**Hand-over after the customer visit: robot lawn mower**

The customer builds garden machines for a large tool manufacturer and meets them every year to talk the price down. They need a battery robot mower that stays inside a buried boundary wire, for private lawns of up to 500 m². Volume is 20,000 a year. Our works cost may be €170 at most, without the dock.

What they need:
- The whole lawn mown in a day on two charges, each lasting 2.5 hours. The system is 18 V.
- Cut at least 160 mm wide. Height set by hand, covering at least 35 to 50 mm in steps of 6 mm or less. Blade speed 3,100 rpm at most; their noise declaration rests on it.
- Climbs 35% on grass.
- Notices any obstacle ahead that is 55 mm or higher, at full speed, without damage.
- IEC 60335-2-107. Blades stand still within 2 seconds of a stop press or a lift.
- Lives outdoors and is hosed down: IP66, 0 to 50 °C.
- 11 kg at most. Carried in one hand, with the fingers at least 150 mm from the blades.
- The dealer changes blades and battery without opening the sealed electronics.

It must fit their existing dock:
- The shelter takes a mower 640 long, 450 wide and 300 mm high.
- Two sprung pins supply 21 V at 2 A. Each is 10 mm wide and 4 mm high, with 32 mm between centres. They point level into the nose, undersides 109 mm above the ground, reach 33 mm behind its foremost point, can rise 3 mm and press down with 3 N.

We have our own moulding shop, presses, lathes, milling, sheet-metal and assembly lines. Regular suppliers do castings, forgings, extrusions, powder metal, rubber, springs, cold-formed parts, painting, plating, motors, batteries and circuit boards.

**Design reasoning**

## What the lawn and the dock demand

I design for 9.8 kg, or 96 N.

- **Slope.** 35% is 19.3°. Gravity takes 32 N and rolling, at an assumed 10%, takes 9 N. Together that is 41 N.
- **Energy.** 18 V × 4 Ah = 72 Wh. Over 2.5 h that allows 29 W for everything.
- **Area.** At 0.35 m/s and a 180 mm cut, two charges pass over 0.35 × 0.18 × 18,000 s = 1,130 m², or 2.3 times the lawn. Wandering paths need that overlap.
- **Bump.** ½ × 9.8 × 0.35² = 0.6 J.

## Layout: where alternatives lose

| Question | Chosen | Rejected, and why |
|---|---|---|
| Drive | Two rear wheels drive and steer; two casters carry the nose | Four driven wheels: two more gearmotors and bridges, and they scrub the turf when turning |
| Cutter | Disc with three swinging blades on the motor's shaft | Fixed steel bar, 180 × 25 × 2 mm: holds 10 J at 3,100 rpm, against 0.7 J in each small blade |
| Height | Motor and disc slide together | Raising the body on its wheels: four linked adjusters |
| Bump sensing | The whole shell floats | Motor current alone: the slope costs 32 N, while the shell starts to move at 22 N |

The battery lies behind the axle. I estimate two thirds of the weight on the drive wheels, still to be weighed.

## Climbing

Each wheel needs 41 N × 0.104 m ÷ 2 = 2.1 N m. The gearmotor is rated at 2.6 N m and peaks at 4.5. At 0.35 m/s the 208 mm wheel turns at 32 rpm; through 169:1 the motor runs at 5,430 rpm, inside its 5,600.

The tyre's middle stands 31 mm outside the gearbox face. With all 96 N on one wheel, the 12 mm shaft sees 96 × 31 ÷ 170 mm³ = 18 MPa. The gearbox's two output bearings carry the wheel. Their supplier must confirm that load at 31 mm, or the drive mount needs a bearing too.

The tyre has two staggered rows of 16 lugs. A sintered hub takes the shaft's flats, steel on steel. The rim is moulded round the hub and the tyre over the rim. This serves the cost aim: no machined hub, and no tyre to fit.

## Cutting on 29 W

Rolling on level ground takes about 7 W from the battery at 50% efficiency, and the electronics about 3 W. That leaves 19 W for the blade motor. At 75% efficiency this is 0.044 N m at 3,100 rpm, a quarter of its 0.18 N m rating. A belt or gearbox would only lose power, so the disc sits directly on the shaft.

A blade weighs about 2.5 g and pulls outward with 20 N. The shield's rim stands 6 mm outside the tips and 6 mm below the blades. Its front is open, so that grass meets the blades upright.

## Setting the height in a sealed floor

The motor stands in a cup that slides in the tub. Three lugs on the cup rest on a cam ring, which the knob turns through 102°: seven clicks, 5 mm apart, from 30 to 60 mm. Between clicks the cam rises 5 mm in 13° at a radius of 46 mm. That is 26° steep, too steep for friction to hold. Each click therefore has a level tread, and the deck's weight cannot turn the knob.

A bellows closes the gap between cup and tub. The guide is 72.2 mm at its foot for a cup of 70, because nylon swells in the wet; three keys centre the cup.

## A shell that feels, and a stop button without wires

Shell, band and skirt move as one on four acetal posts: 6 mm rearward, 3 mm forward, and 0.5° about the rear posts. Four springs start at 22 N and reach 104 N, so they absorb (22 + 104) ÷ 2 × 6 mm = 0.38 J. Two fins on the tub stop the rest. One magnet in the roof and two Hall sensors read the movement, which is cheaper than sealed switches round the edge.

Ahead of each drive wheel a hollow wing takes the skirt out to 198.5 mm from the middle, just past the tyre. The skirt's flank alone ends at 163 mm, and in the 35 mm beyond it the tyre would meet a low obstacle first. A blow on the wing's tip presses the posts sideways with 198 ÷ 311 = 0.64 of its force, and upright with 110 ÷ 311 = 0.35, at the front and at the rear. At an assumed friction of 0.3 that holds back 2 × (0.64 + 0.35) × 0.3 = 59%, so the shell moves from 22 ÷ 0.41 = 54 N. At a friction of 0.5 it would jam, and dirt may bring that about, so the posts need covers or rollers before release.

The stop button rides in the shell, and its two feet press sealed, positive-opening switches in the lid. The feet are long enough to meet the plungers wherever the shell stands, so no lead crosses to the shell.

When the nose is lifted, the casters drop 10 mm and Hall sensors notice. A tilt sensor on the main board stops the blades at 25°, so that the slope's 19.3° doesn't set it off.

## Keeping hose water out

Tub and lid form one sealed room. A 3 mm silicone cord lies in a 2.3 mm groove, squeezed by 23%, between 14 screws. Shaft seals, sealing washers, gaskets, the bellows, caster caps, two O-rings, a keypad film, sealed switches and moulded grommets close the other openings, except at the blade shaft. There only a labyrinth and the motor's sealed bearing keep water out; unless the motor's supplier vouches for that at IP66, the cup needs a shaft seal. A membrane vent evens out the pressure.

The battery has its own bay under the floor. Its foam gasket goes from 4 to 2.5 mm, and a 28 mm lip on the door stiffens it between the screws.

## Materials and processes at 20,000 a year

Moulds pay back at this volume. They ask for even walls (3 mm shell, 3.8 mm tub), draft, and few slides.

| Pieces | Material | Process |
|---|---|---|
| Top shell, hatch, arch trims, bumper band, stop button, charging port, wheel covers, spoke stars, height knob | ASA, for sunlight | Injection moulding; top shell, hatch, arch trims and spoke stars painted |
| Roof inserts | PC | Injection moulding |
| Chassis tub, battery door, blade shield, bellows clamp, wheel rims | PP-GF30 | Injection moulding |
| Skirt, caster wheels | PP | Injection moulding |
| Chassis lid | PC-ABS | Injection moulding |
| Drive mounts, caster forks, motor cup, blade disc, height drum | PA6-GF30 | Injection moulding |
| Hinge pins, shell posts, height cam | Acetal, for sliding | Injection moulding |
| Tyres, caster tyres, caster caps | TPE | Moulding, the tyres over their wheels |
| Lid seal; bellows | Silicone; EPDM | Pressed in moulds |
| Mount gaskets; door gasket, battery pad; keypad film | EPDM; foam; PET | Die cutting |
| Wheel hubs | Sintered steel | Pressing, sintering |
| Blade hub | Aluminium 6061-T6 | Turning, broaching |
| Blades | Stainless 420 | Stamping, hardening, grinding |
| Blade screws, caster stems and axles | Stainless 304 | Cold heading, rolling |
| Charging contacts; detent spring | Phosphor bronze; stainless 301 | Stamping |
| Post and stop springs | Stainless 304 | Coiling |
| Three boards | FR4 | Reflow soldering, then wave soldering for the sockets |

Bought: gearmotors, blade motor, battery pack, switches, tilt sensor, plugs, bushes, shaft seals, O-rings, grommets, the vent, magnets, inserts, and small hardware such as screws, washers and clips.

## Leads

Every lead ends in a keyed plug at its board. The wheel motors' leads leave along the axle, so they pass the tub's side bores ahead of the motors. The blade motor's lead goes through a curved window in the height drum, which lets the knob turn. The battery and charging leads carry moulded grommets, in holes that pass their plugs.

## Assembly and service

1. Casters, bellows, cam, cup and blade motor go into the tub; then shield, hub and disc.
2. Gearmotors, charging port and boards follow, and then the drum.
3. The lid, with keypad and switches already fitted, closes the room.
4. Battery and door go in from below.
5. The shell is built separately and screwed to its posts. The skirt and wheels come last.

Blades come off with a 3 mm hex key. The battery is behind four screws and unplugs in its bay. Neither job opens the sealed room.

## Check against the brief

| Target | Verdict |
|---|---|
| €170 | Not costed; parts, moulding and assembly must be priced before release. Served by overmoulded wheels, plain caster bushes, direct blade drive and one-magnet bump sensing |
| 500 m² a day | 1,130 m² passed over; real coverage to be tested. 5 h of mowing leave room in the day for charges of 4 Ah ÷ 2 A = 2 h or somewhat more |
| 2.5 h, 18 V | 29 W allowed; to be tested |
| Cut 160 mm; 35–50 mm; steps of 6 mm | Met: 180 mm; 30–60 mm; 5 mm |
| 3,100 rpm | The motor's rated speed; a full pack gives 21 V, so the controller must hold it there. To be tested |
| 35% slope | Torque met, 2.1 of 2.6 N m; grip on wet grass to be tested |
| Obstacles from 55 mm | Noticed across the skirt, which starts at 47 mm, and its wings, which cover the tyres; freedom from damage at full speed to be tested. A blow on a wing moves the shell from 54 N by the sum above, but dirt may jam the posts, so that needs the covers or rollers, and a test |
| Stop in 2 s, IEC 60335-2-107 | Missed when lifted by the tail grip, which is noticed too late: the casters stay loaded, and the tilt sensor, which must stay silent up to 19.3°, acts only at 25°, when the drive wheels hang about 110 mm above the lawn. Before release the grip must move to the shell, no nearer to the blades, and the shell must rise past a sensor before it lifts the wheels, with the stop button still reaching its switches from up there. That needs the standard's lift test; otherwise to be tested |
| IP66 | To be tested |
| 0–50 °C | Running to be tested; charging is blocked above 45 °C, so an empty mower waits in its dock until it cools. Does the customer accept that, or want cells that charge at 50 °C? |
| 11 kg | 9.8 kg is what I design for; the parts' weights must still be added up, and the first mower weighed |
| Hand 150 mm from blades | Met: tail grip, 208 mm |
| Blade and battery change | Met |
| Shelter | Met: 566 × 402 × 259 mm |
| Dock pins | Met as drawn: contact crests at 110.7 mm lift the pins 1.7 of their 3 mm. They lie 32 mm apart and 29 mm behind the nose, within the pins' 33 mm. Tyre wear and tolerances must not lower the nose by 1.7 mm or more, nor raise it by more than 1.3 mm; whether they keep to that is still to be worked out |

The model doesn't have the changes needed before release yet: its grip isn't on the shell, its shell doesn't rise past a sensor when lifted, and its posts have neither covers nor rollers.

Still open:
- The springs take 0.38 of the 0.6 J; the fins take a hard knock for the rest. Their load, with the wheels still pushing, must be worked out; if it is too high, they need rubber buffers.
- A side blow near the rear posts hardly moves the shell. The brief names only obstacles ahead; I must ask the customer whether that also holds for turns.
- The door gasket is squeezed least midway between its screws. If the hose test finds a leak there, the door needs more screws.

design.py (build123d, millimetres) builds the pieces and their assembly, and ends with product, the parts list, where each made piece names the folder of its shop programs. Its other words: bodies: what moves as one, the first standing still; joins: how the copies of a body hold; joints: a tree, each at 0 in the pose drawn; stops: copies that meet at the end of a range; couples: gears, screws, belts and cables; followers: pushed along until they touch; rolls: how it runs on the floor; springs: their two ends; cables: drawn only; order: each copy with the way it comes from, and how far; show: about six seconds of the product at work; along: threaded on before the wire is fixed; window: a spring in windows of both bodies; bends: pressed aside as the other moves; yearly: how many are made in a year; spec: the ratings, loads, sizes and flows of such a product; drives: what moves each axis; tools: tool points with their payload; unit: two parts of one bought reducer or screw. Part 1 of 3:

FILE: design.py
"""Boundary-wire robot lawn mower. x runs from the nose to the tail; the left side is -y."""
import functools
from math import atan, cos, degrees, hypot, radians, sin, sqrt, tan

from build123d import *


# Axes
LENGTH, WIDTH, HEIGHT = 566, 402, 259
AXLE_X, WHEEL_R = 408, 104
CASTER_X, CASTER_Y, TRAIL, CASTER_R = 109, 86, 16, 38
CASTER_DROP = 10
CUTTER_X, CUT_R, CUT_Z, CUT_TRAVEL, KNOB_TURN = 235, 90, 60, 30, 102
BUMP, YAW, STOP_STROKE = (-3, 6), 0.5, 5  # the shell gives forward, rearward, and aside about its rear posts

# Top shell
WALL = 3
RIDGE_X, RIDGE_Y = 376, 112
FRONT_SLOPE, REAR_SLOPE, FLANK_LEAN = 10.4, 15, 12.6
BELT_Z, BELT_Y = 131, 162
CORNER_X, TAIL_X = 52, 519
NOSE_KNEE, NOSE_DRAFT = 168, 4
NOSE_TOP = [(3, 0), (9, 40), (21, 85), (36.5, 123)]  # the prow leans back for its draft
NOSE_BELT = [(1.5, 0), (8, 40), (20, 95), (47, 146), (86, BELT_Y)]
TAIL_BOW = [(LENGTH - 0.6, 0), (550, 72), (512, 162)]
CREASE_R = 2
ARCH_FOOT, ARCH_LEAN, ARCH_REAR_X = (274, 100), 21, 476
TRIM_PROUD, TRIM_CHAMFER, TRIM_BORDER, TRIM_WALL, TRIM_END = 26.5, 7, 4, 2.6, 507
TRIM_LIP, TRIM_FOOT_R = 3.8, 11
TRIM_SCREWS_X, TRIM_SCREW_Y = (345, 400, 455), 130
SCOOP = [(199, 75), (337, 90), (337, 112), (199, 126)]
SCOOP_Z, LINER = 226, 1.5
INSERT_SCREW = (318, 101)
HATCH_X, HATCH_Y, HATCH_WALL, SEAM = 175, (61, 67), 3.2, 0.9
HINGE_DEPTH, HINGE_BACK, HINGE_D, HINGE_W = 14, 29, 5, 10
HINGE_HOLE, HINGE_SEAT = HINGE_D + 0.25, -0.8
HINGE_SCREWS_Y, HINGE_LUG_Y = (83, 95), 58
WELL_X, WELL_Z, CATCH_X, CATCH_GAP = (196, 340), 207, 185, 2.4
STOP_X, STOP_SIZE, STOP_TOP, STOP_TILT = 477, (28, 78), 235, 5
STOP_FLOOR, STOP_STEM_Y, STOP_SEAT = 215, 28, 229
STOP_FOOT, STOP_FOOT_Y, STOP_FOOT_Z = (16, 2.6), 16, 212

# Bumper band and skirt
BAND_Z, BAND_Y = 98, 169
NOSE_BAND = [(0, 0), (5.5, 40), (16, 96), (47, 153), (98, BAND_Y)]
SLOT_W, SLOT_H, SLOT_Z, SLOT_END, SLOT_BEVEL = 69, 25, 115.3, 11, 1.5
BAND_TOWERS = [(x, side * y, z) for x, y, z in ((38, 95, 178), (110, 134, 189), (250, 135, 200)) for side in (-1, 1)]
SKIRT_Z, SKIRT_KNEE, SKIRT_TOP, SKIRT_END = 47, 53, 97, (246, 269)
NOSE_SKIRT_TOP = [(11, 0), (14.5, 40), (24, 94), (53, 147), (105, 164)]
NOSE_SKIRT_KNEE = [(17, 0), (20, 40), (29, 94), (55, 146), (107, 163)]
COMB_SLOTS, COMB_PITCH, COMB_TOP, COMB_STEP, COMB_W = 11, 17.5, 83, (66, 72), (13, 8.5)
COMB_DRAFT = 2.5  # the mould's halves shut on each other along the slots' sides
COMB_BACK = (27, 28, 30, 31, 31, 37)  # where the slots end in the floor, from the middle outward
SKIRT_TOWERS, SKIRT_ROOM = [(39, 61), (143, 148), (228, 148)], 3
SKIRT_WING = [(208, 150), (242, 150), (242, 199), (230, 199)]  # from inside the flank out past the tyre's face

# Chassis
TUB_PLAN, TUB_CORNER, TUB_WALL, TUB_DRAFT = [(52, 80), (80, 116), (510, 116), (534, 80)], 16, 3.8, 1.5
FLOOR_Z, DECK_Z, RIM_Z, STEP_X = 63, 103, 150, 277
DECK_TOP = DECK_Z + TUB_WALL
RIM_W, SEAL_D, GROOVE = 5, 3, (3.8, 2.3)
LID_WALL, LID_LOW, LID_TOP, LID_RAMP = 3.5, 172, 203, (140, 172)
LID_SCREWS = [(43, 45), (135, 125), (210, 125), (285, 125), (358, 125), (452, 125), (542, 52)]
LID_TAB, LID_GUSSET = 16, 15
POSTS, EAR_Z, POST_TOP, POST_NECK = [(185, 135), (496, 128)], 161, 197, 8
POST_COIL, SPRING_X, TROUGH_DEEP, POST_WING, WING_RIB_X = (9, 1, 18), -20, 4.7, 11, 8.5
FIN_TIP, FIN_Z = 22.45, 124
GRIP, GRIP_Z, GRIP_WALL = [(559.4, 0), (548.95, 53.5)], 122, 3
BAY_X, BAY_SIZE, BAY_Z = 479, (78, 144), 110
DOOR_SCREWS, DOOR_GAP, DOOR_FOAM, DOOR_LIP, DOOR_FENCE, DOOR_FILLET = [(452, 84), (506, 84)], 2.5, 4, 28, 14, 0.8
PACK_SIZE, PACK_LEAD, PACK_HOLE = (72, 102, 44), (503, 61), 18
MAIN_AT, MAIN_SIZE, MAIN_HOLES = (429, 0, 131), (134, 140), [(-60, 63), (-60, 20), (45, 46)]
SENSOR_AT, SENSOR_SIZE, SENSOR_HOLES = (CASTER_X, 0, 146), (32, 200), [(0, 42)]
BUMP_MAGNET, BUMP_SENSORS = (20, 5), (-11, 9)
CONSOLE_X, CONSOLE_SIZE, CONSOLE_Z = 302, (62, 96), 226
KEYPAD_AT, KEYPAD_SIZE, KEYPAD_HOLES = (CONSOLE_X, -12, 214.7), (48, 58), [(-19, 24), (19, 24)]
KEYS, LAMPS = [(9, -15), (9, 0), (9, 15), (-7, 0)], [(-17, -10), (-17, 0), (-17, 10)]
SWITCH_AT, BREATHER_AT = (CONSOLE_X, 32), (420, 80)
STOP_SWITCH, STOP_BODY, STOP_BUSH = (STOP_X + sum(BUMP) / 2, STOP_FOOT_Y), (22, 16, 17), (12, 6)
CABLE_FORKS = [(175, -92), (255, -92), (175, 52), (255, 92)]
PORT_X, PORT_SCREWS, CONTACT_AT = 18, [(72, 27)], (43, 16)
HOOD_X, THROAT = (21.5, 38), (48, 11)
CHARGE_Z, CHARGE_HOLE, CHARGE_WIRE = 122, 12, (1.7, 1.2)  # the two wires' diameter, and their distance from the middle
BOARD_T, BOARD_R = 1.6, 3
# Sockets on the boards: middle of the pins, angle
SOCKETS = {"left motor": (-55, -41.5, 90), "blade motor": (-55, 0, 90), "right motor": (-55, 41.5, 90), "battery": (50, 0, 90), "switch": (58, -24, 90), "charge": (58, 33.5, 90),
           "sensor": (-28, -63, 0), "keypad": (2, -63, 0), "stop": (28, -63, 0)}
VH_PITCH, VH_HOLE = 3.96, 1.7
SENSOR_SOCKET, KEYPAD_SOCKET = (9, -20, 90), (0, -24, 0)

# Drive wheel; its z runs outward from the tyre's inner face
TYRE_Y, TYRE_W, TREAD_R, SIDEWALL_R, RIM_R = 156, 42, 97, 90, 93
LUGS, LUG_PHASE, LUG_ROOT, LUG_TIP, LUG_BEVEL, TREAD_RIB = 16, 10.7, 7, 3.5, 2, (2, 0.8)
COVER_R, COVER_FLAT_R, COVER_Z, COVER_CONE, COVER_WALL = 88, 66, 43, 12, 2.6
SPOKES, STAR_R, STAR_EYE = 5, 75, 16
STAR_T = WIDTH / 2 - TYRE_Y - COVER_Z
STAR_TIP, STAR_HEEL, STAR_NOTCH = 114, 77, (52, 38.5)
STAR_WINDOW = [(15, 4), (35.5, 26), (13.5, 62), (-14.5, 62), (2.5, 32)]
HOOK_R, HOOK_PHASE, PEG_R, PEG_PHASE = 48, 35, 54, 58
WEB_Z, RIB_TOP = (26, 30), 35
HUB_Z, HUB_HEX, HUB_NOSE, HUB_HOLE, HUB_FLOOR, HUB_LIP = (9, 30), 17, 14, 6.4, 26, 2

# Wheel drive; its z runs outward from the gearbox's face
GEARBOX_Y, GEAR_RATIO, SHAFT_D, SHAFT_FLATS, GEARBOX_PCD = 146, 169, 12, 10, 33
PAD_Y, PAD_BORE, MOUNT_SCREWS, MOUNT_T = 128, 51, 51, 4

CASTER_W, CASTER_CORE_R, FORK_GAP, CROWN_Z = 28, 32, 31, 80
STEM_D, AXLE_D, BUSH_D, TOWER_D, TOWER_Z = 8, 6, 10, 17, 125
BUSH_PRESS, STEM_PLAY, AXLE_PLAY = 0.09, 0.25, 0.2  # the bushes' bores close by their press, and the pins are that much smaller
WHEEL_BUSH, CASTER_HUB, FORK_HOLE = (8, 5, 12), FORK_GAP / 2 - 1.3, AXLE_D - AXLE_PLAY + 0.15
BUSH_L = (14, 6)  # the lower bush is longer than the drop, so the fork keeps it in its seat
STEM_CLIP = TOWER_Z + 1 + CASTER_DROP
STEM_TOP, AXLE_CLIP = STEM_CLIP + 3.5, 19.1

# Cutter and height cam
BLADE, BLADE_EYE, BLADES = (35, 18, 0.61), 8, 3
PIVOT_R = CUT_R - (BLADE[0] - BLADE_EYE) - 0.5
DISC_R, DISC_Z, HUB_SEAT, HUB_PCD, SPINDLE_D = 75, CUT_Z + 1.4, CUT_Z + 10, 26, 8
SHIELD_R, SHIELD_Z, CUP_Z, CUP_R, CUP_TOP = 99, CUT_Z + 22.3, CUT_Z + 26.5, 35, CUT_Z + 117
SHIELD_RIM, SHIELD_MOUTH_X, SHIELD_RAKE = CUT_Z - 6, -42, 52
MOTOR_Z, MOTOR_SIZE, MOTOR_PCD, LIMITER = CUP_Z + 3, (57, 62), 44, (6, 9, 0.8)
LUG_W, LUG_Z, LUG_PHASE_CUP, GUIDE_TOP = 4, CUT_Z + 110, 60, 168
GUIDE_PLAY = 2.2  # at the guide's foot: room for the nylon cup to swell in the wet, while its three keys centre it
CAM_R, DRUM_Z, DRUM_R, NOTCH_R, CLICKS = (44, 48), 180, 53, 38, 7
TREAD_ANGLES = (2.6, -1.4)  # each click has a level tread on the cam, so the deck's weight can't turn the knob
CLAMP_PCD, CLAMP_SCREWS, BELLOWS_WALL = 140, 8, 1.2
KNOB_D, KNOB_TOP, JOURNAL_D, KNOB_FLATS = 60, 221, 12, (11.6, 7.4)
MOTOR_SEAL = (53, 1.5)
LEAF_T, LEAF_W, LEAF_Z, LEAF_HOLES = 0.61, 8, 186.7, (24, 34)
CONTACT_T, CONTACT_W = 0.46, 12

# Thread-forming screws: pilot hole, clearance hole, boss
BIG, SMALL, SHELL_BOSS, PIN_DRAFT = (3.3, 4.6, 8.6), (2.3, 3.3, 6.4), 8.4, 0.55
CUT, KEEP = Mode.SUBTRACT, Mode.INTERSECT
BASE = (Align.CENTER, Align.CENTER, Align.MIN)


def slope(angle):
    return tan(radians(angle))


def polar(r, angle):
    return r * cos(radians(angle)), r * sin(radians(angle))


def circle_of(r, count, phase=0, centre=(0, 0)):
    return [(centre[0] + x, centre[1] + y) for x, y in (polar(r, phase + 360 * k / count) for k in range(count))]


def both(points):
    """Each point, and its twin on the other side."""
    return [(x, side * y) for x, y in points for side in (-1, 1)]


def roof_z(x):
    return HEIGHT - (slope(FRONT_SLOPE) * (RIDGE_X - x) if x < RIDGE_X else slope(REAR_SLOPE) * (x - RIDGE_X))


def flank_y(z):
    return BELT_Y - slope(FLANK_LEAN) * (z - BELT_Z)


def shoulder_z(x):
    return roof_z(CORNER_X) + (roof_z(TAIL_X) - roof_z(CORNER_X)) * (x - CORNER_X) / (TAIL_X - CORNER_X)


def arch_x(z):
    return ARCH_FOOT[0] + slope(ARCH_LEAN) * (z - ARCH_FOOT[1])


def cover_z(r):
    return COVER_Z - slope(COVER_CONE) * max(r - COVER_FLAT_R, 0)


ROOF = Plane((RIDGE_X, 0, HEIGHT), x_dir=(cos(radians(FRONT_SLOPE)), 0, sin(radians(FRONT_SLOPE))), z_dir=(-slope(FRONT_SLOPE), 0, 1))
BACK = Plane((RIDGE_X, 0, HEIGHT), z_dir=(slope(REAR_SLOPE), 0, 1))
FLANK = Plane((0, BELT_Y, BELT_Z), z_dir=(0, 1, slope(FLANK_LEAN)))
SHOULDER_FRONT, SHOULDER_REAR = (Vector(x, flank_y(shoulder_z(x)), shoulder_z(x)) for x in (CORNER_X, TAIL_X))
SHOULDER = SHOULDER_REAR - SHOULDER_FRONT
FACET = Plane(SHOULDER_FRONT, z_dir=(Vector(RIDGE_X, RIDGE_Y, HEIGHT) - SHOULDER_FRONT).cross(SHOULDER)).offset(0.3)
QUARTER = Plane(SHOULDER_FRONT, z_dir=Vector(0, -slope(2), 1).cross(SHOULDER)).offset(-0.4)
EYEBROW = Plane(SHOULDER_FRONT, z_dir=SHOULDER.cross(Vector(0, 1, 0))).offset(-0.4)
HINGE = ROOF.from_local_coords((-1 - HINGE_BACK, 0, -HINGE_DEPTH))
HATCH_SWING = 2 * degrees(atan(HINGE_BACK / HINGE_DEPTH))
CATCH_Z = round(roof_z(CATCH_X)) - 6
CATCH_FLOOR = CATCH_Z + 0.3 - CATCH_GAP
WELL_END = WELL_X[1] + 2.4
POST_PLAY = [(POSTS[1][0] - POSTS[0][0]) * slope(YAW) + 0.1, 0.2]
SHIELD_MOUTH = Plane((SHIELD_MOUTH_X, 0, SHIELD_RIM), z_dir=(slope(SHIELD_RAKE), 0, 1))


# Sketches and features that many pieces share

def outline(points, radius=0):
    with BuildSketch() as sketch:
        Polygon(*points, align=None)
        if radius:
            fillet(sketch.vertices(), radius)
    return sketch.face()


def oblong(x, y, length, width, radius=0, angle=0):
    with BuildSketch() as sketch:
        with Locations((x, y)):
            RectangleRounded(length, width, radius, rotation=angle) if radius else Rectangle(length, width, rotation=angle)
    return sketch.face()


def inset(points, by):
    """A closed, anticlockwise polygon, moved inward."""
    moved = []
    for before, here, after in zip([points[-1], *points], points, [*points[1:], points[0]]):
        a, b = ((Vector(q) - Vector(p)).normalized().rotate(Axis.Z, 90) for p, q in ((before, here), (here, after)))
        moved.append(tuple(Vector(here) + (a + b) * (by / (1 + a.dot(b))))[:2])
    return moved


def drafted(face, z0, z1, draft=1.0):
    """An outline at z0, drawn up or down to z1 and narrowing on the way."""
    up, height = face if face.normal_at().Z > 0 else -face, (0, 0, abs(z1 - z0))
    solid = Solid.extrude_taper(up, height, draft) if draft else Solid.extrude(up, height)
    return Pos(0, 0, z0) * (solid if (z1 > z0) == (solid.center().Z > 0) else solid.mirror(Plane.XY))


def rise(face, z0, z1, draft=1.0, mode=Mode.ADD):
    add(drafted(face, z0, z1, draft), mode=mode)


def pin(x, y, d, z0, z1, draft=PIN_DRAFT):
    """A round boss or core pin, d across at z0 and narrowing toward z1."""
    height = abs(z1 - z0)
    at = Plane((x, y, z0), x_dir=(1, 0, 0), z_dir=(0, 0, z1 - z0))
    return Solid.make_cone(d / 2, d / 2 - height * slope(draft), height, at) if draft else Solid.make_cylinder(d / 2, height, at)


def bosses(points, d, z0, z1, draft=0.75):
    """Round bosses from their roots at z0 to their tips at z1, where they are d across."""
    add([pin(x, y, d + 2 * abs(z1 - z0) * slope(draft), z0, z1, draft) for x, y in points])


def holes(points, d, z0, z1, draft=0.0):
    add([pin(x, y, d, z0, z1, draft) for x, y in points], mode=CUT)


def pilots(points, screw, z0, z1):
    """Blind holes for thread-forming screws, from their mouths at z0."""
    holes(points, screw[0], z0, z1, PIN_DRAFT)


def turned(profile, x=0, y=0):
    """A section of (radius, z) points, revolved about an upright axis."""
    return Pos(x, y) * Solid.revolve(Plane.XZ * outline(profile), 360, Axis.Z)


def across(face, y0, y1):
    """An (x, z) outline, extruded from y0 to y1."""
    return Solid.extrude(Plane.XZ.offset(-y0) * face, (0, y1 - y0, 0))


def rod_y(x, z, d, y0, y1):
    return Solid.make_cylinder(d / 2, abs(y1 - y0), Plane((x, y0, z), z_dir=(0, y1 - y0, 0)))


def pair(solid):
    return [solid, solid.mirror(Plane.XZ)]


def around(solid, count, phase=0):
    return [Rot(0, 0, phase + 360 * k / count) * solid for k in range(count)]


def below(solid, *planes):
    for plane in planes:
        solid = solid.split(plane, Keep.BOTTOM)
    return solid


def other_side(plane):
    return Plane((plane.origin.X, -plane.origin.Y, plane.origin.Z), z_dir=(plane.z_dir.X, -plane.z_dir.Y, plane.z_dir.Z))


def flats(d, over):
    """A round section with two flats."""
    with BuildSketch() as sketch:
        Circle(d / 2)
        Rectangle(2 * d, over, mode=KEEP)
    return sketch.face()


def nose_line(points, by, level):
    """Half of the bowed nose, out to one flank, moved inward; level gives each point's height."""
    half = [(points[0][0] + by, 0)]
    for before, (x, y), after in zip(points, points[1:-1], points[2:]):
        run = hypot(after[0] - before[0], after[1] - before[1])
        half.append((x + by * (after[1] - before[1]) / run, y - by * (after[0] - before[0]) / run))
    half.append((points[-1][0] + 0.4 * by, points[-1][1] - by))
    return [Vector(x, y, level(x)) for x, y in half]


def body_section(half, end=None):
    end = end or Vector(LENGTH + 30, half[-1].Y, half[-1].Z)
    *twin, far = (Vector(p.X, -p.Y, p.Z) for p in (*half, end))
    return Wire([Edge.make_spline(half), Edge.make_line(half[-1], end), Edge.make_line(end, far), Edge.make_line(far, twin[-1]), Edge.make_spline(twin[::-1])])


# The skin

@functools.cache
def hull(t=0.0):
    """The faceted body, t under its outer face."""
    side = t / cos(radians(FLANK_LEAN))
    top = nose_line([*NOSE_TOP, (CORNER_X, SHOULDER_FRONT.Y)], side, lambda x: roof_z(x) + 1)
    top[-1] = Vector(top[-1].X, flank_y(top[-1].Z) - side, top[-1].Z)
    end_z = HEIGHT + 1 + slope(FRONT_SLOPE) * (LENGTH + 30 - RIDGE_X)
    walls = [body_section(nose_line(NOSE_BELT, side, lambda x: BELT_Z)), body_section(top, Vector(LENGTH + 30, flank_y(end_z) - side, end_z))]
    tent = below(Solid.make_box(700, 600, 200, Plane((-60, -300, BELT_Z - 10))), *(face.offset(-t) for face in (ROOF, BACK, FACET, other_side(FACET))))
    if not t:
        tent = tent.fillet(CREASE_R, [e for e in tent.edges() if max(v.Z for v in e.vertices()) > HEIGHT - 1])
    solid = Solid.make_loft(walls, ruled=True) & tent
    bow = [Vector(x - 1.08 * t + 0.6, y) for x, y in TAIL_BOW]
    twin = [Vector(p.X, -p.Y) for p in bow]
    box = [bow[2], Vector(bow[2].X - 30, 200), Vector(-40, 200), Vector(-40, -200), Vector(bow[2].X - 30, -200), twin[2]]
    plan = Face(Wire([Edge.make_three_point_arc(*bow), *(Edge.make_line(p, q) for p, q in zip(box, box[1:])), Edge.make_three_point_arc(*twin[::-1])]))
    quarter = Solid.make_box(200, 80, 160, Plane((AXLE_X - 40, RIDGE_Y, BELT_Z - 10))).split(QUARTER.offset(-t), Keep.TOP)
    solid = (solid & drafted(plan, BELT_Z - 1, HEIGHT + 5)).cut(*pair(quarter)).solid()
    brow = [e for e in solid.edges() if all(v.X < CORNER_X + 0.5 and v.Z > BELT_Z + 50 for v in e.vertices())]
    return solid if t else solid.fillet(CREASE_R - 0.5, brow)


def shell_room():
    """The shell's inside. The nose's corners overhang, so their wall grows inward to let the core go."""
    knee, lean = hull(WALL).split(Plane.XY.offset(NOSE_KNEE)).faces().sort_by(Axis.Z)[0], Vector(slope(NOSE_DRAFT), 0, 1)
    core = Solid.extrude(Pos(lean * -3 - Vector(0.2, 0, 0)) * knee, lean * 100)
    return hull(WALL) - (Solid.make_box(110, WIDTH, 60, Plane((-10, -WIDTH / 2, NOSE_KNEE - 2))) - core)


def arch_opening():
    """The room for the right wheel in the flank."""
    front, rear = arch_x(BAND_Z - 10) + 7, ARCH_REAR_X + 15
    top = [(arch_x(shoulder_z(320) + 20) + 7, shoulder_z(320) + 20), (ARCH_REAR_X - 2, shoulder_z(ARCH_REAR_X) + 20)]
    return below(across(outline([(front, BAND_Z - 10), (rear, BAND_Z - 10), *top[::-1]]), RIDGE_Y + 10, WIDTH), EYEBROW)


def hatch_plan(by=0.0, front=HATCH_X, rear=RIDGE_X):
    """The hatch seen from above, widened by so much at its sides."""
    half = lambda x: HATCH_Y[0] + (HATCH_Y[1] - HATCH_Y[0]) * (x - HATCH_X) / (RIDGE_X - HATCH_X) + by
    return [(front, -half(front)), (rear, -half(rear)), (rear, half(rear)), (front, half(front))]


def hatch_well(t=0.0):
    """The collar under the hatch, t outside its inner face."""
    return drafted(outline(inset(hatch_plan(-6, *WELL_X), -t), 6 + t), HEIGHT, WELL_Z - (t < WALL - 1), 1.5)


def scoop(t=0.0, floor=0.0):
    """The right scoop, t outside its walls."""
    return drafted(outline(inset(SCOOP, -t - 0.8), 2.5 + t), HEIGHT, SCOOP_Z - floor, 2)


def stop_well(t=0.0):
    return drafted(oblong(STOP_X, 0, STOP_SIZE[0] + 1.4 + 2 * t, STOP_SIZE[1] + 4.4 + 2 * t, 4 + t), STOP_TOP + 4, STOP_FLOOR - t, 0.75)


def hinge_slot():
    return below(drafted(outline(hatch_plan(SEAM, WELL_END + 0.1, RIDGE_X + 9)), HEIGHT - 14, HEIGHT + 5, 0), Plane(ROOF.from_local_coords((-1, 0, 0)), z_dir=ROOF.x_dir))


def hinge_sweep():
    """The way of the hatch's rear edge as it opens."""
    return rod_y(HINGE.X, HINGE.Z, 2 * hypot(HINGE_BACK, HINGE_DEPTH - 1), -HATCH_Y[1] - 0.8, HATCH_Y[1] + 0.8) & Solid.make_box(40, 200, 40, Plane((HINGE.X, -100, HINGE.Z)))


def shell_pockets():
    """The seats of the catch magnet and of the roof inserts' bosses."""
    return [pin(CATCH_X, 0, 10.2, CATCH_Z + 8, CATCH_FLOOR, 1), pin(CATCH_X, 0, 6.06, CATCH_FLOOR, CATCH_FLOOR - 3, 0), *(pin(x, y, 7.4, SCOOP_Z, SCOOP_Z - 8.8, 0.75) for x, y in both([INSERT_SCREW]))]


def hatch_recess():
    return drafted(outline(hatch_plan(SEAM, HATCH_X - SEAM, WELL_X[1] + 9), 1.5), HATCH_X, HEIGHT + 5, 0).split(ROOF.offset(-HATCH_WALL), Keep.TOP)


def trim_seat(x):
    return round(shoulder_z(x)) + 1


def post_nest(x, y):
    """Two ribs beside a post's boss, whose flared notches lead the post's wings in and keep it from turning."""
    ribs = [drafted(oblong(x + side * WING_RIB_X, y + 5, 2.4, 26), HEIGHT - 20, POST_TOP - 3, 0.55) for side in (-1, 1)]
    half = [(5, POST_TOP - 3.1), (1.25, POST_TOP + 1.5), (1.15, POST_TOP + 4.5)]
    notch = Solid.extrude(Plane.YZ.offset(x - 12) * outline([*((y + w, z) for w, z in half), *((y - w, z) for w, z in half[::-1])]), (24, 0, 0))
    return [*(rib - notch for rib in ribs), drafted(oblong(x, y, 2 * WING_RIB_X, 2.8), HEIGHT - 20, POST_TOP + 5.5, 0.55)]


def make_top_shell():
    with BuildPart() as inside:
        # Ledge and collar under the hatch
        rise(outline(hatch_plan(4.2, HATCH_X - 4.2, WELL_END + 3), 3), HEIGHT, WELL_Z, 1)
        split(bisect_by=ROOF.offset(-HATCH_WALL - 2.6), keep=Keep.TOP)
        add(hatch_well(2.4))
        bosses([(CATCH_X, 0)], 14, roof_z(CATCH_X), CATCH_FLOOR - 2.2)
        bosses([(CATCH_X, 0)], 10, CATCH_FLOOR, CATCH_FLOOR - 5)
        # Scoops, and the stop button's well
        add([*pair(scoop(2.4, 2.6)), stop_well(2.6)])
        bosses(both([INSERT_SCREW]), 11.6, SCOOP_Z, SCOOP_Z - 11)
        # Bosses for band, posts, trims, hinge pins and the bump magnet, and a buttress ahead of each hinge pin
        for x, y, z in BAND_TOWERS:
            bosses([(x, y)], SHELL_BOSS, HEIGHT - 20, z, 0.55)
        bosses(both(POSTS), SHELL_BOSS, HEIGHT - 20, POST_TOP, 0.55)
        add([twin for x, y in POSTS for rib in post_nest(x, y) for twin in pair(rib)])
        for x in TRIM_SCREWS_X:
            bosses(both([(x, TRIM_SCREW_Y)]), SMALL[2], HEIGHT, trim_seat(x), 0.55)
        bosses(both([(HINGE.X, y) for y in HINGE_SCREWS_Y]), SMALL[2], HEIGHT, HINGE.Z + HINGE_D / 2)
        add(pair(drafted(oblong(HINGE.X - HINGE_W / 2 - 9, HATCH_Y[1] + 2.8, 18, 3.2), HEIGHT, HINGE.Z - HINGE_D / 2, 0.55)))
        bosses([(CASTER_X, 0)], BUMP_MAGNET[0] + 3.4, HEIGHT - 40, LID_LOW + 2)
        add(hull(1.2), mode=KEEP)
    with BuildPart() as shell:
        add(hull())
        add(shell_room(), mode=CUT)
        add(pair(arch_opening()), mode=CUT)
        add(inside.part)
        add([hatch_recess(), hatch_well(), hinge_slot(), *pair(scoop()), stop_well()], mode=CUT)
        add([hinge_sweep(), *shell_pockets()], mode=CUT)
        holes(both([INSERT_SCREW]), SMALL[1], SCOOP_Z, SCOOP_Z - 12)
        holes(both([(STOP_X, STOP_STEM_Y)]), 7.4, STOP_FLOOR + 1, STOP_FLOOR - 4)
        add(pair(drafted(oblong(STOP_X, STOP_FOOT_Y, STOP_FOOT[0] + 2, STOP_FOOT[1] + 2, 1), STOP_FLOOR + 1, STOP_FLOOR - 4)), mode=CUT)
        add([pin(x, y, BIG[0], z, z + 15.5) for x, y, z in BAND_TOWERS], mode=CUT)
        for (x, y), deep in zip(POSTS, (16.5, 26)):
            pilots(both([(x, y)]), BIG, POST_TOP, POST_TOP + deep)
        add([pin(x, y, SMALL[0], trim_seat(x), trim_seat(x) + 12) for x, y in both([(x, TRIM_SCREW_Y) for x in TRIM_SCREWS_X])], mode=CUT)
        pilots(both([(HINGE.X, y) for y in HINGE_SCREWS_Y]), SMALL, HINGE.Z + HINGE_D / 2, HINGE.Z + HINGE_SEAT + 10.1)
        holes([(CASTER_X, 0)], BUMP_MAGNET[0] + 0.1, LID_LOW + 2, LID_LOW + 2 + BUMP_MAGNET[1], PIN_DRAFT / 2)
        add(below(pin(CASTER_X, 0, BUMP_MAGNET[0] - 1.2, LID_LOW + 2 + BUMP_MAGNET[1], HEIGHT - 30), ROOF.offset(-WALL)), mode=CUT)
    return shell.part


def make_hatch():
    with BuildPart() as hatch:
        rise(outline(hatch_plan(0, HATCH_X, RIDGE_X + 9), 1), HATCH_X, HEIGHT + 5, 0)
        split(bisect_by=Plane(ROOF.from_local_coords((-2.5, 0, 0)), z_dir=ROOF.x_dir), keep=Keep.BOTTOM)
        split(bisect_by=ROOF.offset(-HATCH_WALL), keep=Keep.TOP)
        # Hinge lugs, ribs and the seat of the catch magnet; a thumb on the 27 mm behind the hinge tips the front up with under 20 N
        lug = across(outline([(HINGE.X - HINGE_D, HINGE.Z - HINGE_D), (HINGE.X + HINGE_D, HINGE.Z - HINGE_D), (HINGE.X + 16, HEIGHT + 6), (HINGE.X - HINGE_D - 0.6, HEIGHT + 6)], 4), HINGE_LUG_Y - 3, HINGE_LUG_Y + 3)
        add(pair(lug & drafted(oblong(HINGE.X, HINGE_LUG_Y, 40, 3.8), HEIGHT, HINGE.Z - 6)))
        for y in (-38, 38):
            add(drafted(oblong(sum(WELL_X) / 2, y, WELL_X[1] - WELL_X[0] - 16, 2.4), HEIGHT, WELL_Z, 0.6).split(ROOF.offset(-HATCH_WALL - 4), Keep.TOP))
        bosses([(CATCH_X, 0)], 9, HEIGHT - 30, CATCH_Z + 0.3)
        split(bisect_by=ROOF, keep=Keep.BOTTOM)
        holes([(CATCH_X, 0)], 6.06, CATCH_Z, CATCH_Z + 3.3)
        add(rod_y(HINGE.X, HINGE.Z, HINGE_HOLE, -HATCH_Y[1], HATCH_Y[1]), mode=CUT)
    return hatch.part


def make_hinge_pin():
    r, tip, start, end = HINGE_D / 2, HINGE_LUG_Y - 2.5, HINGE_LUG_Y + 2.1, HINGE_SCREWS_Y[1] + 5
    with BuildPart() as block:
        bar = oblong(0, (start + end) / 2, HINGE_W, end - start, 2)
        rise(bar, 0, r)
        rise(bar, 0, -r)
        add(Rot(-90, 0, 0) * turned([(0, tip), (r - 0.55, tip), (r - 0.05, tip + 0.5), (r - 0.05, start + 1), (0, start + 1)]))
        holes([(0, y) for y in HINGE_SCREWS_Y], SMALL[1], -r, r)
        holes([(0, y) for y in HINGE_SCREWS_Y], 6, -r, HINGE_SEAT)
    return block.part


def make_roof_insert_right():
    with BuildPart() as insert:
        add(drafted(outline(inset(SCOOP, -0.65), 2.35), HEIGHT, SCOOP_Z, 2))
        split(bisect_by=ROOF.offset(-0.2), keep=Keep.BOTTOM)
        split(bisect_by=Plane.YZ.offset(SCOOP[0][0] + 6), keep=Keep.TOP)
        add(liner_room(), mode=CUT)
        # A floor at the deep end carries the screw boss
        add(liner_floor())
        bosses([INSERT_SCREW], SMALL[2], SCOOP_Z, SCOOP_Z - 8.8)
        pilots([INSERT_SCREW], SMALL, SCOOP_Z - 9, SCOOP_Z)
    return insert.part


def liner_room():
    plan = inset(SCOOP, LINER - 0.65)
    return drafted(outline(plan, 2), HEIGHT, SCOOP_Z - 1, 2)


def liner_floor():
    return drafted(outline([(INSERT_SCREW[0] - 14, 87), (SCOOP[1][0] - 1.3, 90.6), (SCOOP[1][0] - 1.3, 111.4), (INSERT_SCREW[0] - 14, 114.6)]), SCOOP_Z, SCOOP_Z + 1.8, 0)


def make_roof_insert_left():
    with BuildPart() as insert:
        mirror(make_roof_insert_right(), Plane.XZ)
    return insert.part


def make_stop_button():
    top = Plane((0, 0, STOP_TOP), z_dir=(slope(STOP_TILT), 0, 1))
    foot = STOP_FLOOR + STOP_STROKE
    with BuildPart() as button:
        rise(oblong(0, 0, *STOP_SIZE, 3.5), foot, STOP_TOP + 5)
        split(bisect_by=top, keep=Keep.BOTTOM)
        fillet(button.faces().sort_by(Axis.Z)[-1].edges(), 2)
        add(below(drafted(oblong(0, 0, STOP_SIZE[0] - 4.4, STOP_SIZE[1] - 4.4, 1.5), foot, STOP_TOP + 5), top.offset(-2.4)), mode=CUT)
        # Loose stems with spring seats let it rock; a press anywhere takes a foot 2.3 mm or more into its switch, wherever the shell stands
        bosses(both([(0, STOP_STEM_Y)]), 6.6, STOP_TOP - 1.5, STOP_FLOOR - 2.6, 0.55)
        for x, y in both([(0, STOP_STEM_Y)]):
            for angle in (0, 90):
                rise(oblong(x, y, 12, 1.6, angle=angle), STOP_TOP - 1.5, STOP_SEAT)
        add(pair(drafted(oblong(0, STOP_FOOT_Y, *STOP_FOOT), STOP_TOP - 1.5, STOP_FOOT_Z, 0.55)))
        pilots(both([(0, STOP_STEM_Y)]), SMALL, STOP_FLOOR - 3, STOP_TOP - 3.5)
    return button.part


def flare_planes(t=0.0):
    """The side, the chamfer and the top of the right wheel arch's flare, t under its outer face."""
    foot = Vector(ARCH_FOOT[0], flank_y(ARCH_FOOT[1]), ARCH_FOOT[1])
    lean = Vector(slope(ARCH_LEAN), -slope(FLANK_LEAN), 1)
    chamfer_face = Plane(foot, z_dir=lean.cross(Vector(TRIM_CHAMFER, TRIM_PROUD, 0)))
    return FLANK.offset(TRIM_PROUD * cos(radians(FLANK_LEAN)) - t), chamfer_face.offset(-t), EYEBROW.offset(-t)


def flare(t=0.0):
    return below(Solid.make_box(TRIM_END - 250 + 20 * bool(t), 80, 140, Plane((250, RIDGE_Y + 12, ARCH_FOOT[1] - 10 * bool(t)))), *flare_planes(t))


def trim_opening():
    edge = lambda z: (arch_x(z) + TRIM_CHAMFER + TRIM_BORDER, z)
    lip = lambda x: (x, shoulder_z(x) - TRIM_LIP)
    foot, top = edge(ARCH_FOOT[1] + 3), edge(shoulder_z(330) - TRIM_LIP)
    with BuildSketch() as side:
        Polygon((ARCH_FOOT[0] - 20, ARCH_FOOT[1] - 4), (arch_x(60), 60), (LENGTH, 60), lip(LENGTH), top, foot, align=None)
        for corner, radius in ((foot, TRIM_FOOT_R), (top, 4)):
            fillet(side.vertices().sort_by_distance(corner)[0], radius)
    return across(side.face(), RIDGE_Y + 40, WIDTH)


def make_arch_trim_right():
    with BuildPart() as trim:
        add(flare())
        add([flare(TRIM_WALL), trim_opening()], mode=CUT)
        # It lies on the flank, and a flange reaches in under the shoulder
        flange = Solid.make_box(ARCH_REAR_X - 10 - 335, 60, 40, Plane((335, RIDGE_Y, 195)))
        flank = below(Solid.make_box(300, 100, 160, Plane((240, 100, 80))), FLANK.offset(0.3))
        add(flank.cut(flange), mode=CUT)
        add(band_hull(-0.3), mode=CUT)
        for x in TRIM_SCREWS_X:
            bosses([(x, TRIM_SCREW_Y)], 9, trim_seat(x) - 2.5, trim_seat(x), 1)
            bosses([(x, TRIM_SCREW_Y)], 9, trim_seat(x) - 2.5, trim_seat(x) - 4.4, 1)
            holes([(x, TRIM_SCREW_Y)], SMALL[1], trim_seat(x) + 1, trim_seat(x) - 6)
    return trim.part


def make_arch_trim_left():
    with BuildPart() as trim:
        mirror(make_arch_trim_right(), Plane.XZ)
    return trim.part


@functools.cache
def band_hull(t=0.0):
    return Solid.make_loft([body_section(nose_line(NOSE_BAND, t, lambda x: BAND_Z)), body_section(nose_line(NOSE_BELT, t - 0.6, lambda x: BELT_Z))], ruled=True)


def band_end():
    """All that lies behind the band's two ends."""
    return across(outline([(arch_x(40) + 7, 40), (700, 40), (700, 200), (arch_x(200) + 7, 200)]), -250, 250)


def charging_slot(start=-2):
    out = -start * slope(1.5)
    return Plane.YZ * drafted(oblong(0, SLOT_Z, SLOT_W + 2 * out, SLOT_H + 2 * out, 3 + out), start, SLOT_END + 6, 1.5)


def slot_bevel():
    """The bevel round the slot's mouth, on each side of the prow."""
    mouth = drafted(oblong(0, SLOT_Z, SLOT_W + 4 * SLOT_BEVEL, SLOT_H + 4 * SLOT_BEVEL, 3 + 2 * SLOT_BEVEL), -SLOT_BEVEL, SLOT_BEVEL + 0.5, 45)
    sweep = NOSE_BAND[1][0] / NOSE_BAND[1][1]
    lean = Matrix([[1, sweep, 0, 0], [0, 1, 0, 0], [0, 0, 1, 0], [0, 0, 0, 1]])
    return pair((Plane.YZ * mouth).split(Plane.XZ, Keep.BOTTOM).transform_geometry(lean))


def tower(x, y, z0, z1, t=0.0):
    """A hollow screw tower, t under its outer face; the screw's head lies inside it."""
    return pin(x, y, 13.6 + 2 * (z1 - z0) * slope(0.75) - 2 * t, z0 - bool(t) * 6, z1 - 1.25 * t, 0.75)


def skirt_boss_hollows():
    return [pin(x, y, 4.6, BELT_Z, BAND_Z + 17) for x, y in both(SKIRT_TOWERS)]


def make_bumper_band():
    shelf = BELT_Z - WALL
    with BuildPart() as lugs:
        for x, y, _ in BAND_TOWERS:
            out = 160 if x < CORNER_X else 90
            rise(oblong(x + 9 * cos(radians(out)), y + 9 * sin(radians(out)) * y / abs(y), 38, 20, 9, out * y / abs(y)), shelf, BELT_Z, 0)
        # The skirt hangs on six bosses, each webbed to the wall
        for x, y in SKIRT_TOWERS:
            out = 180 if x < CORNER_X else 90
            add(pair(drafted(oblong(*circle_of(17, 1, out, (x, y))[0], 46, 12, 5.9, out), shelf, BELT_Z, 0)))
            add(pair(drafted(oblong(*circle_of(20, 1, out, (x, y))[0], 40, 2.4, 0, out), shelf, BAND_Z + 3, 0.55)))
        bosses(both(SKIRT_TOWERS), BIG[2], shelf, BAND_Z)
        rise(oblong(0, 0, 2 * SLOT_END, SLOT_W + 5.8), BELT_Z, SLOT_Z - SLOT_H / 2 - 2.4)
        add(band_hull(1.2), mode=KEEP)
    with BuildPart() as band:
        add(band_hull())
        add(below(band_hull(WALL), Plane.XY.offset(shelf)), mode=CUT)
        add(band_hull(8), mode=CUT)
        add(lugs.part)
        add([band_end(), charging_slot(), *slot_bevel(), *skirt_boss_hollows()], mode=CUT)
        pilots(both(SKIRT_TOWERS), BIG, BAND_Z, BAND_Z + 14.5)
        # Towers for the screws into the shell, each with a pilot for its boss
        add([tower(x, y, BELT_Z, z + 1.5) for x, y, z in BAND_TOWERS])
        add([tower(x, y, BELT_Z, z, 2.4) for x, y, z in BAND_TOWERS], mode=CUT)
        add([pin(x, y, SHELL_BOSS + 0.5, z, z + 2, 0) for x, y, z in BAND_TOWERS], mode=CUT)
        add([pin(x, y, BIG[1], z - 5, z + 1, 0) for x, y, z in BAND_TOWERS], mode=CUT)
    return band.part


@functools.cache
def skirt_hull(t=0.0):
    rows = [(NOSE_SKIRT_KNEE, t + 5, SKIRT_Z), (NOSE_SKIRT_KNEE, t, SKIRT_KNEE), (NOSE_SKIRT_TOP, t, SKIRT_TOP)]
    if t:
        rows = [(NOSE_SKIRT_KNEE, t + 3.2, SKIRT_Z + min(t, WALL)), (NOSE_SKIRT_KNEE, t, SKIRT_KNEE + 1.2), (NOSE_SKIRT_TOP, t, SKIRT_TOP)]
    return Solid.make_loft([body_section(nose_line(points, by, lambda x: z)) for points, by, z in rows], ruled=True)


def skirt_end():
    """All that lies behind the skirt's two ends."""
    lean = (SKIRT_END[1] - SKIRT_END[0] - 4) / (SKIRT_TOP - SKIRT_Z)
    with BuildSketch() as side:
        Polygon((SKIRT_END[0] - 30, SKIRT_Z - 3), (SKIRT_END[0] + 4, SKIRT_Z + 0.6), (SKIRT_END[1] + 40 * lean, SKIRT_TOP + 40), (700, SKIRT_TOP + 40), (700, SKIRT_Z - 3), align=None)
        fillet(side.vertices().sort_by(Axis.X)[1], 12)
    return across(side.face(), -250, 250)


def comb():
    stretches = zip(COMB_W, ((SKIRT_Z - 2, COMB_STEP[0]), (COMB_STEP[1], COMB_TOP)))
    half = [(width / 2 + (sum(ends) / 2 - z) * slope(COMB_DRAFT), z) for width, ends in stretches for z in ends]
    with BuildSketch() as slot:
        Polygon(*half, *((-y, z) for y, z in half[::-1]), align=None)
        fillet(slot.vertices().filter_by(lambda v: v.Y > SKIRT_Z), 4)
    bar, middle = Solid.extrude(Plane.YZ * slot.face(), (60, 0, 0)), COMB_SLOTS // 2
    return [below(Pos(0, k * COMB_PITCH) * bar, Plane((COMB_BACK[abs(k)], 0, SKIRT_Z), z_dir=(1, 0, 0.04))) for k in range(-middle, middle + 1)]


def skirt_opening():
    """The room of casters and blade shield, wherever the shell stands."""
    shift, room = sum(BUMP) / 2, (BUMP[1] - BUMP[0]) / 2 + SKIRT_ROOM
    with BuildSketch() as opening:
        with Locations(*both([(CASTER_X - shift, CASTER_Y)])):
            Circle(CASTER_R + TRAIL + room)
        with Locations((CUTTER_X - shift, 0)):
            Circle(SHIELD_R + room)
        with Locations((CUTTER_X - 60, 0)):
            Rectangle(206, 2 * CASTER_Y)
    return opening.face()


def skirt_wing():
    """The right wing, hollow from below, which meets a low obstacle before the drive wheel does."""
    pocket = drafted(outline(inset(SKIRT_WING, WALL), 2), SKIRT_Z - 1, SKIRT_TOP - WALL, 0.55)
    return drafted(outline(SKIRT_WING, 5), SKIRT_TOP, SKIRT_Z, 0.55) - pocket


def make_skirt():
    with BuildPart() as skirt:
        add(skirt_hull())
        add(pair(skirt_wing()))
        add([skirt_hull(WALL), skirt_end()], mode=CUT)
        add(comb(), mode=CUT)
        # The floor carries the towers by which it hangs on the band, so a low obstacle moves the shell too
        rise(skirt_opening(), SKIRT_Z - 1, SKIRT_Z + WALL + 1, 0, CUT)
        add([tower(x, y, SKIRT_Z + 1, BAND_Z + 1.5) for x, y in both(SKIRT_TOWERS)])
        add([tower(x, y, SKIRT_Z + 1, BAND_Z, 2.4) for x, y in both(SKIRT_TOWERS)], mode=CUT)
        holes(both(SKIRT_TOWERS), BIG[2] + 2, BAND_Z + 1.5, BAND_Z, 20)
        holes(both(SKIRT_TOWERS), BIG[1] + 0.8, BAND_Z - 5, BAND_Z + 1)
    return skirt.part


# Drive wheels

RIM_FACE = [(RIM_R - 0.4, 2.5), (RIM_R, TYRE_W / 2), (RIM_R - 0.4, TYRE_W - 2.5)]


def tread_keys():
    bar = oblong(RIM_R - 0.6, 0, 3.2, 5)
    return around(drafted(bar, TYRE_W / 2, TYRE_W - 5).fuse(drafted(bar, TYRE_W / 2, 5)), LUGS // 2, LUG_PHASE + 90 / LUGS)


def hub_blank():
    """The hub's outside: a hexagon, and a round nose for the wheel's washer."""
    with BuildPart() as blank:
        with BuildSketch(Plane.XY.offset(HUB_Z[0])) as hexagon:
            RegularPolygon(HUB_HEX / 2, 6, major_radius=False)
            fillet(hexagon.vertices(), 1.5)
        extrude(amount=HUB_Z[1] - HUB_LIP - HUB_Z[0])
        add(pin(0, 0, HUB_NOSE, *HUB_Z, 0))
    return blank.part


def hub_pocket():
    return drafted(flats(SHAFT_D + 0.08, SHAFT_FLATS + 0.08), HUB_Z[0], HUB_FLOOR, 0)


def make_wheel_hub():
    """The screw draws the pocket's floor onto the shaft's end, and the flats drive steel on steel"""
    with BuildPart() as hub:
        add(hub_blank())
        add(hub_pocket(), mode=CUT)
        chamfer(hub.faces().sort_by(Axis.Z)[0].inner_wires()[0].edges(), 0.5)
        holes([(0, 0)], HUB_HOLE, *HUB_Z)
    return hub.part


def make_wheel_rim():
    with BuildPart() as rim:
        add(turned([(0, WEB_Z[0]), (RIM_R - 3.9, WEB_Z[0]), (RIM_R - 3.5, 2.5), *RIM_FACE, (RIM_R - 3.5, TYRE_W - 2.5), (RIM_R - 3.8, WEB_Z[1]), (0, WEB_Z[1])]))
        bosses([(0, 0)], HUB_HEX + 7, WEB_Z[0], HUB_Z[0] - HUB_LIP)
        add(around(drafted(oblong((RIM_R + 6) / 2, 0, RIM_R - 10, 2.8), WEB_Z[0], HUB_Z[0]), 2 * SPOKES, HOOK_PHASE + 18))
        add(around(drafted(oblong((RIM_R + 18) / 2, 0, RIM_R - 22, 2.6), WEB_Z[1], RIB_TOP), 2 * SPOKES, HOOK_PHASE + 18))
        add(turned([(63.6, WEB_Z[0]), (64, 10), (66, 10), (66.4, WEB_Z[0])]))
        add(tread_keys())
        add(hub_blank(), mode=CUT)
        holes([(0, 0)], HUB_NOSE + 1, HUB_Z[0] - HUB_LIP, HUB_Z[0], 2)
        add(around(drafted(oblong(HOOK_R - 2.4, 0, 5, 6.6), WEB_Z[0], WEB_Z[1], 0), SPOKES, HOOK_PHASE), mode=CUT)
    return rim.part


def make_tyre():
    middle = TYRE_W / 2
    with BuildPart() as tyre:
        rib = [(TREAD_R, middle - TREAD_RIB[0] / 2), (TREAD_R + TREAD_RIB[1], middle), (TREAD_R, middle + TREAD_RIB[0] / 2)]
        add(turned([(SIDEWALL_R, 0), (TREAD_R - 1, 0), (TREAD_R - 0.3, 0.8), *rib, (TREAD_R - 0.3, TYRE_W - 0.8), (TREAD_R - 1, TYRE_W), (SIDEWALL_R, TYRE_W)]))
        lug = outline([(TREAD_R - 2, -LUG_ROOT / 2 - 0.5), (WHEEL_R, -LUG_TIP / 2), (WHEEL_R, LUG_TIP / 2), (TREAD_R - 2, LUG_ROOT / 2 + 0.5)], 1)
        for side, phase in ((1, LUG_PHASE), (-1, LUG_PHASE + 180 / LUGS)):
            end = middle + side * middle
            bevel = Plane((TREAD_R, 0, end), z_dir=(LUG_BEVEL, 0, side * (WHEEL_R - TREAD_R)))
            add(around(below(drafted(lug, middle, end, 0.6), bevel), LUGS, phase))
        add([turned([(0, 2.5), *RIM_FACE, (0, TYRE_W - 2.5)]), *tread_keys()], mode=CUT)
    return tyre.part


def cover_dome(lift=0.0, r=COVER_R):
    """All that lies under the cover's face, when that is lifted so far."""
    return turned([(0, 0), (r, 0), (r, cover_z(r) + lift), (COVER_FLAT_R, COVER_Z + lift), (0, COVER_Z + lift)])


def hook_window():
    """The way of the steel that forms a hook's catch; the spoke star hides it."""
    sections = ((WEB_Z[0] - 0.5, HOOK_R + 0.02, 2.2, 6.4), (COVER_Z, HOOK_R - 0.9, 4.1, 8.2))
    return Solid.make_loft([Pos(0, 0, z) * oblong(r + deep / 2, 0, deep, wide).outer_wire() for z, r, deep, wide in sections], ruled=True)


def make_wheel_cover():
    with BuildPart() as cover:
        add(turned([(0, COVER_Z), (COVER_FLAT_R, COVER_Z), (COVER_R - 1, cover_z(COVER_R - 1)), (COVER_R - 0.1, cover_z(COVER_R) - 0.8), (COVER_R, RIB_TOP), (COVER_R - 2.4, RIB_TOP),
                    (COVER_R - 2.6, cover_z(COVER_R - 2.6) - COVER_WALL), (COVER_FLAT_R, COVER_Z - COVER_WALL), (0, COVER_Z - COVER_WALL)]))
        # Five snap hooks, whose ramps let go to a blade under the rim, and the holes for the star's pegs
        add(around(hook_window(), SPOKES, HOOK_PHASE), mode=CUT)
        arm = outline([(HOOK_R - 3.2, COVER_Z), (HOOK_R - 1.7, WEB_Z[0] - 3), (HOOK_R - 0.6, WEB_Z[0] - 3), (HOOK_R + 0.8, WEB_Z[0] - 0.9), (HOOK_R + 0.8, WEB_Z[0] - 0.5), (HOOK_R, WEB_Z[0]), (HOOK_R - 0.9, COVER_Z)])
        add(around(across(arm, -4, 4) & drafted(oblong(HOOK_R, 0, 12, 6.3), COVER_Z, WEB_Z[0] - 4, 0.6), SPOKES, HOOK_PHASE))
        holes(circle_of(PEG_R, SPOKES, PEG_PHASE), 3.2, COVER_Z - 4, COVER_Z + 1)
    return cover.part

def make_spoke_star():
    turn = 360 / SPOKES
    with BuildSketch() as star:
        with BuildLine():
            for k in range(SPOKES):
                tip, heel, notch = STAR_TIP - k * turn, STAR_HEEL - k * turn, polar(STAR_NOTCH[0], STAR_NOTCH[1] - k * turn)
                RadiusArc(polar(STAR_R, tip), polar(STAR_R, heel), STAR_R)
                Polyline(polar(STAR_R, heel), notch, polar(STAR_R, tip - turn))
        make_face()
        fillet([v for v in star.vertices() if hypot(v.X, v.Y) < STAR_R - 1], 4.5)
        fillet([v for v in star.vertices() if any(hypot(v.X - x, v.Y - y) < 0.1 for x, y in circle_of(STAR_R, SPOKES, STAR_HEEL))], 7)
    with BuildSketch() as window:
        with BuildLine():
            Polyline(*STAR_WINDOW[:3])
            RadiusArc(STAR_WINDOW[2], STAR_WINDOW[3], -COVER_FLAT_R)
            ThreePointArc(STAR_WINDOW[3], STAR_WINDOW[4], STAR_WINDOW[0])
        make_face()
        fillet(window.vertices().sort_by(Axis.X)[-1], 6)
    with BuildPart() as spokes:
        rise(star.face(), COVER_Z - 3, COVER_Z + STAR_T + 1, 3)
        add(cover_dome(STAR_T) - cover_dome(0, COVER_R + 1), mode=KEEP)
        add(around(drafted(window.face(), COVER_Z + STAR_T, COVER_Z - 0.5, 22), SPOKES), mode=CUT)
        holes([(0, 0)], STAR_EYE + 1, COVER_Z + STAR_T, COVER_Z - 0.5, 25)
        bosses(circle_of(PEG_R, SPOKES, PEG_PHASE), 3, COVER_Z, COVER_Z - COVER_WALL, 0.6)
    return spokes.part


# Casters

def make_caster_wheel():
    half = CASTER_W / 2
    with BuildPart() as wheel:
        seat, hub = (WHEEL_BUSH[0] - BUSH_PRESS) / 2, WHEEL_BUSH[0] / 2 + 2.6
        side = [(seat - 0.5, CASTER_HUB - WHEEL_BUSH[1] - 0.2), (seat - 0.02, CASTER_HUB - WHEEL_BUSH[1] - 0.2), (seat, CASTER_HUB - 3.2), (seat, CASTER_HUB - 0.4), (seat + 0.4, CASTER_HUB),
                (hub, CASTER_HUB), (hub + 0.3, 2), (CASTER_CORE_R - 3.6, 2), (CASTER_CORE_R - 3.2, half), (CASTER_CORE_R - 0.3, half)]
        add(turned([*side, (CASTER_CORE_R, 1.5), (CASTER_CORE_R + 1, 1.3), (CASTER_CORE_R + 1, -1.3), (CASTER_CORE_R, -1.5), *((r, -z) for r, z in side[::-1]), (seat - 0.65, 0)]))
    return wheel.part


def make_caster_tyre():
    half = CASTER_W / 2
    with BuildPart() as tyre:
        with BuildSketch(Plane.XZ) as section:
            with BuildLine():
                Polyline((CASTER_R - 3, half), (CASTER_CORE_R - 0.3, half), (CASTER_CORE_R, 1.5), (CASTER_CORE_R + 1, 1.3), (CASTER_CORE_R + 1, -1.3), (CASTER_CORE_R, -1.5), (CASTER_CORE_R - 0.3, -half), (CASTER_R - 3, -half))
                ThreePointArc((CASTER_R - 3, -half), (CASTER_R, 0), (CASTER_R - 3, half))
            make_face()
            fillet(section.vertices().group_by(Axis.X)[-1], 2.5)
        revolve(axis=Axis.Z)
    return tyre.part


def make_caster_fork():
    top = DECK_Z - 1
    with BuildPart() as fork:
        crown = oblong(TRAIL / 2, 0, TRAIL + 26, FORK_GAP + 9, 5)
        rise(crown, CROWN_Z, CROWN_Z + 4, 2)
        leg = across(outline([(-8, CROWN_Z + 12), (TRAIL - 8, CASTER_R - 8), (TRAIL + 8, CASTER_R - 8), (TRAIL + 9, CROWN_Z + 12)], 5), 0, FORK_GAP)
        add(pair(leg & drafted(oblong(TRAIL / 2, FORK_GAP / 2 + 1.75, 60, 4.4), CROWN_Z, CASTER_R - 10, 0.6)))
        bosses([(0, 0)], STEM_D + 6.5, CROWN_Z + 1, top)
        gusset = across(outline([(0, CROWN_Z + 2), (19, CROWN_Z + 2), (19, CROWN_Z + 4), (6, top - 3), (0, top - 3)]), -3, 3)
        for angle in (-42, 0, 42):
            add(Rot(0, 0, angle) * (gusset & drafted(oblong(10, 0, 30, 2.8), CROWN_Z + 2, top)))
        add(Pos(0, 0, CROWN_Z) * turned(STEM_SECTION), mode=CUT)
        add(rod_y(TRAIL, CASTER_R, FORK_HOLE, -FORK_GAP, FORK_GAP), mode=CUT)
    return fork.part


def clip_pin(d, head, groove_z, clip, length):
    """The section of a headed pin with a groove for an E-clip; its head lies below z = 0."""
    r, groove_d, groove_end = d / 2, clip[0], groove_z + clip[2] + 0.05
    return [(0, -head[1]), (head[0] / 2 - 0.4, -head[1]), (head[0] / 2, 0.4 - head[1]), (head[0] / 2, 0), (r, 0), (r, groove_z), (groove_d / 2, groove_z),
            (groove_d / 2, groove_end), (r, groove_end), (r, length - 0.5), (r - 0.5, length), (0, length)]


STEM_E_CLIP, AXLE_E_CLIP = (7, 14, 0.9), (5, 11, 0.7)  # groove, outside and thickness to DIN 6799
STEM_SECTION = clip_pin(STEM_D - STEM_PLAY, (12, 2.6), STEM_CLIP - CROWN_Z, STEM_E_CLIP, STEM_TOP - CROWN_Z)
AXLE_SECTION = clip_pin(AXLE_D - AXLE_PLAY, (10, 2), 2 * AXLE_CLIP + 0.15, AXLE_E_CLIP, 2 * AXLE_CLIP + 3)


def make_caster_stem():
    with BuildPart() as stem:
        add(turned(STEM_SECTION))
    return stem.part


def make_caster_axle():
    with BuildPart() as axle:
        add(turned(AXLE_SECTION))
    return axle.part


def make_caster_cap():
    r, height = TOWER_D / 2, STEM_TOP + 4.5 - TOWER_Z
    with BuildPart() as cap:
        add(turned([(r - 0.2, -7), (r + 1.9, -7), (r + 1.4, height + 0.8), (r + 0.6, height + 1.6), (0, height + 1.6), (0, height), (r - 1.3, height), (r - 0.9, 0), (r - 0.3, 0)]))
    return cap.part


# Chassis

def tub_plan(out=0.0):
    """The tub's outer wall at its rim, moved outward."""
    points = [*((x, -y) for x, y in TUB_PLAN), *TUB_PLAN[::-1]]
    return outline(inset(points, -out), TUB_CORNER + out)


def tub_band(out, inner, z0, z1):
    return drafted(tub_plan(out), z0, z1, 0) - drafted(tub_plan(inner), z0, z1, 0)


def tub_body(t=0.0):
    """The tub, t under its outer face: raised over casters and cutter, with the battery's bay."""
    with BuildSketch() as raised:
        Rectangle(2 * (STEP_X + t), WIDTH)
        with Locations((CUTTER_X, 0)):
            Circle(SHIELD_R + 4 + t)
        fillet([v for v in raised.vertices() if v.X > CUTTER_X and abs(v.Y) < SHIELD_R + 20], 12 - t)
    hollows = [drafted(raised.face(), FLOOR_Z - 1, DECK_Z + t, 2), drafted(oblong(BAY_X, 0, BAY_SIZE[0] + 2 * t, BAY_SIZE[1] + 2 * t, 4 + t), FLOOR_Z - 1, BAY_Z + t)]
    return drafted(tub_plan(-t), RIM_Z, FLOOR_Z + t, TUB_DRAFT).cut(*hollows)


def main_holes():
    return [(MAIN_AT[0] + x, y) for x, y in both(MAIN_HOLES)]


def sensor_holes():
    return [(SENSOR_AT[0] + x, y) for x, y in both(SENSOR_HOLES)]


def board_towers(t=0.0):
    """Hollow towers, cored from below, that carry the boards' bosses."""
    places = [*((p, FLOOR_Z, MAIN_AT[2]) for p in main_holes()[:4]), *((p, DECK_Z, SENSOR_AT[2]) for p in sensor_holes())]
    return [pin(x, y, 13 + 2 * (top - 11 - foot) * slope(1.5) - 2 * t, foot + 1 - 2 * bool(t), top - 11 - t, 1.5) for (x, y), foot, top in places]


def guide_bore():
    """The way of the motor cup and its three keys."""
    spread = 2 * (GUIDE_TOP + 2 - DECK_Z) * slope(0.55)
    bore = pin(CUTTER_X, 0, 2 * CUP_R + GUIDE_PLAY + spread, GUIDE_TOP + 1, DECK_Z - 1, 0.55)
    keyway = drafted(oblong(CUP_R, 0, 11.8 + spread, LUG_W + spread), GUIDE_TOP + 1, DECK_Z - 1, 0.55)
    return [bore, *(Pos(CUTTER_X, 0) * way for way in around(keyway, 3, LUG_PHASE_CUP))]


def mount_screws():
    return circle_of(MOUNT_SCREWS / sqrt(2), 4, 45)
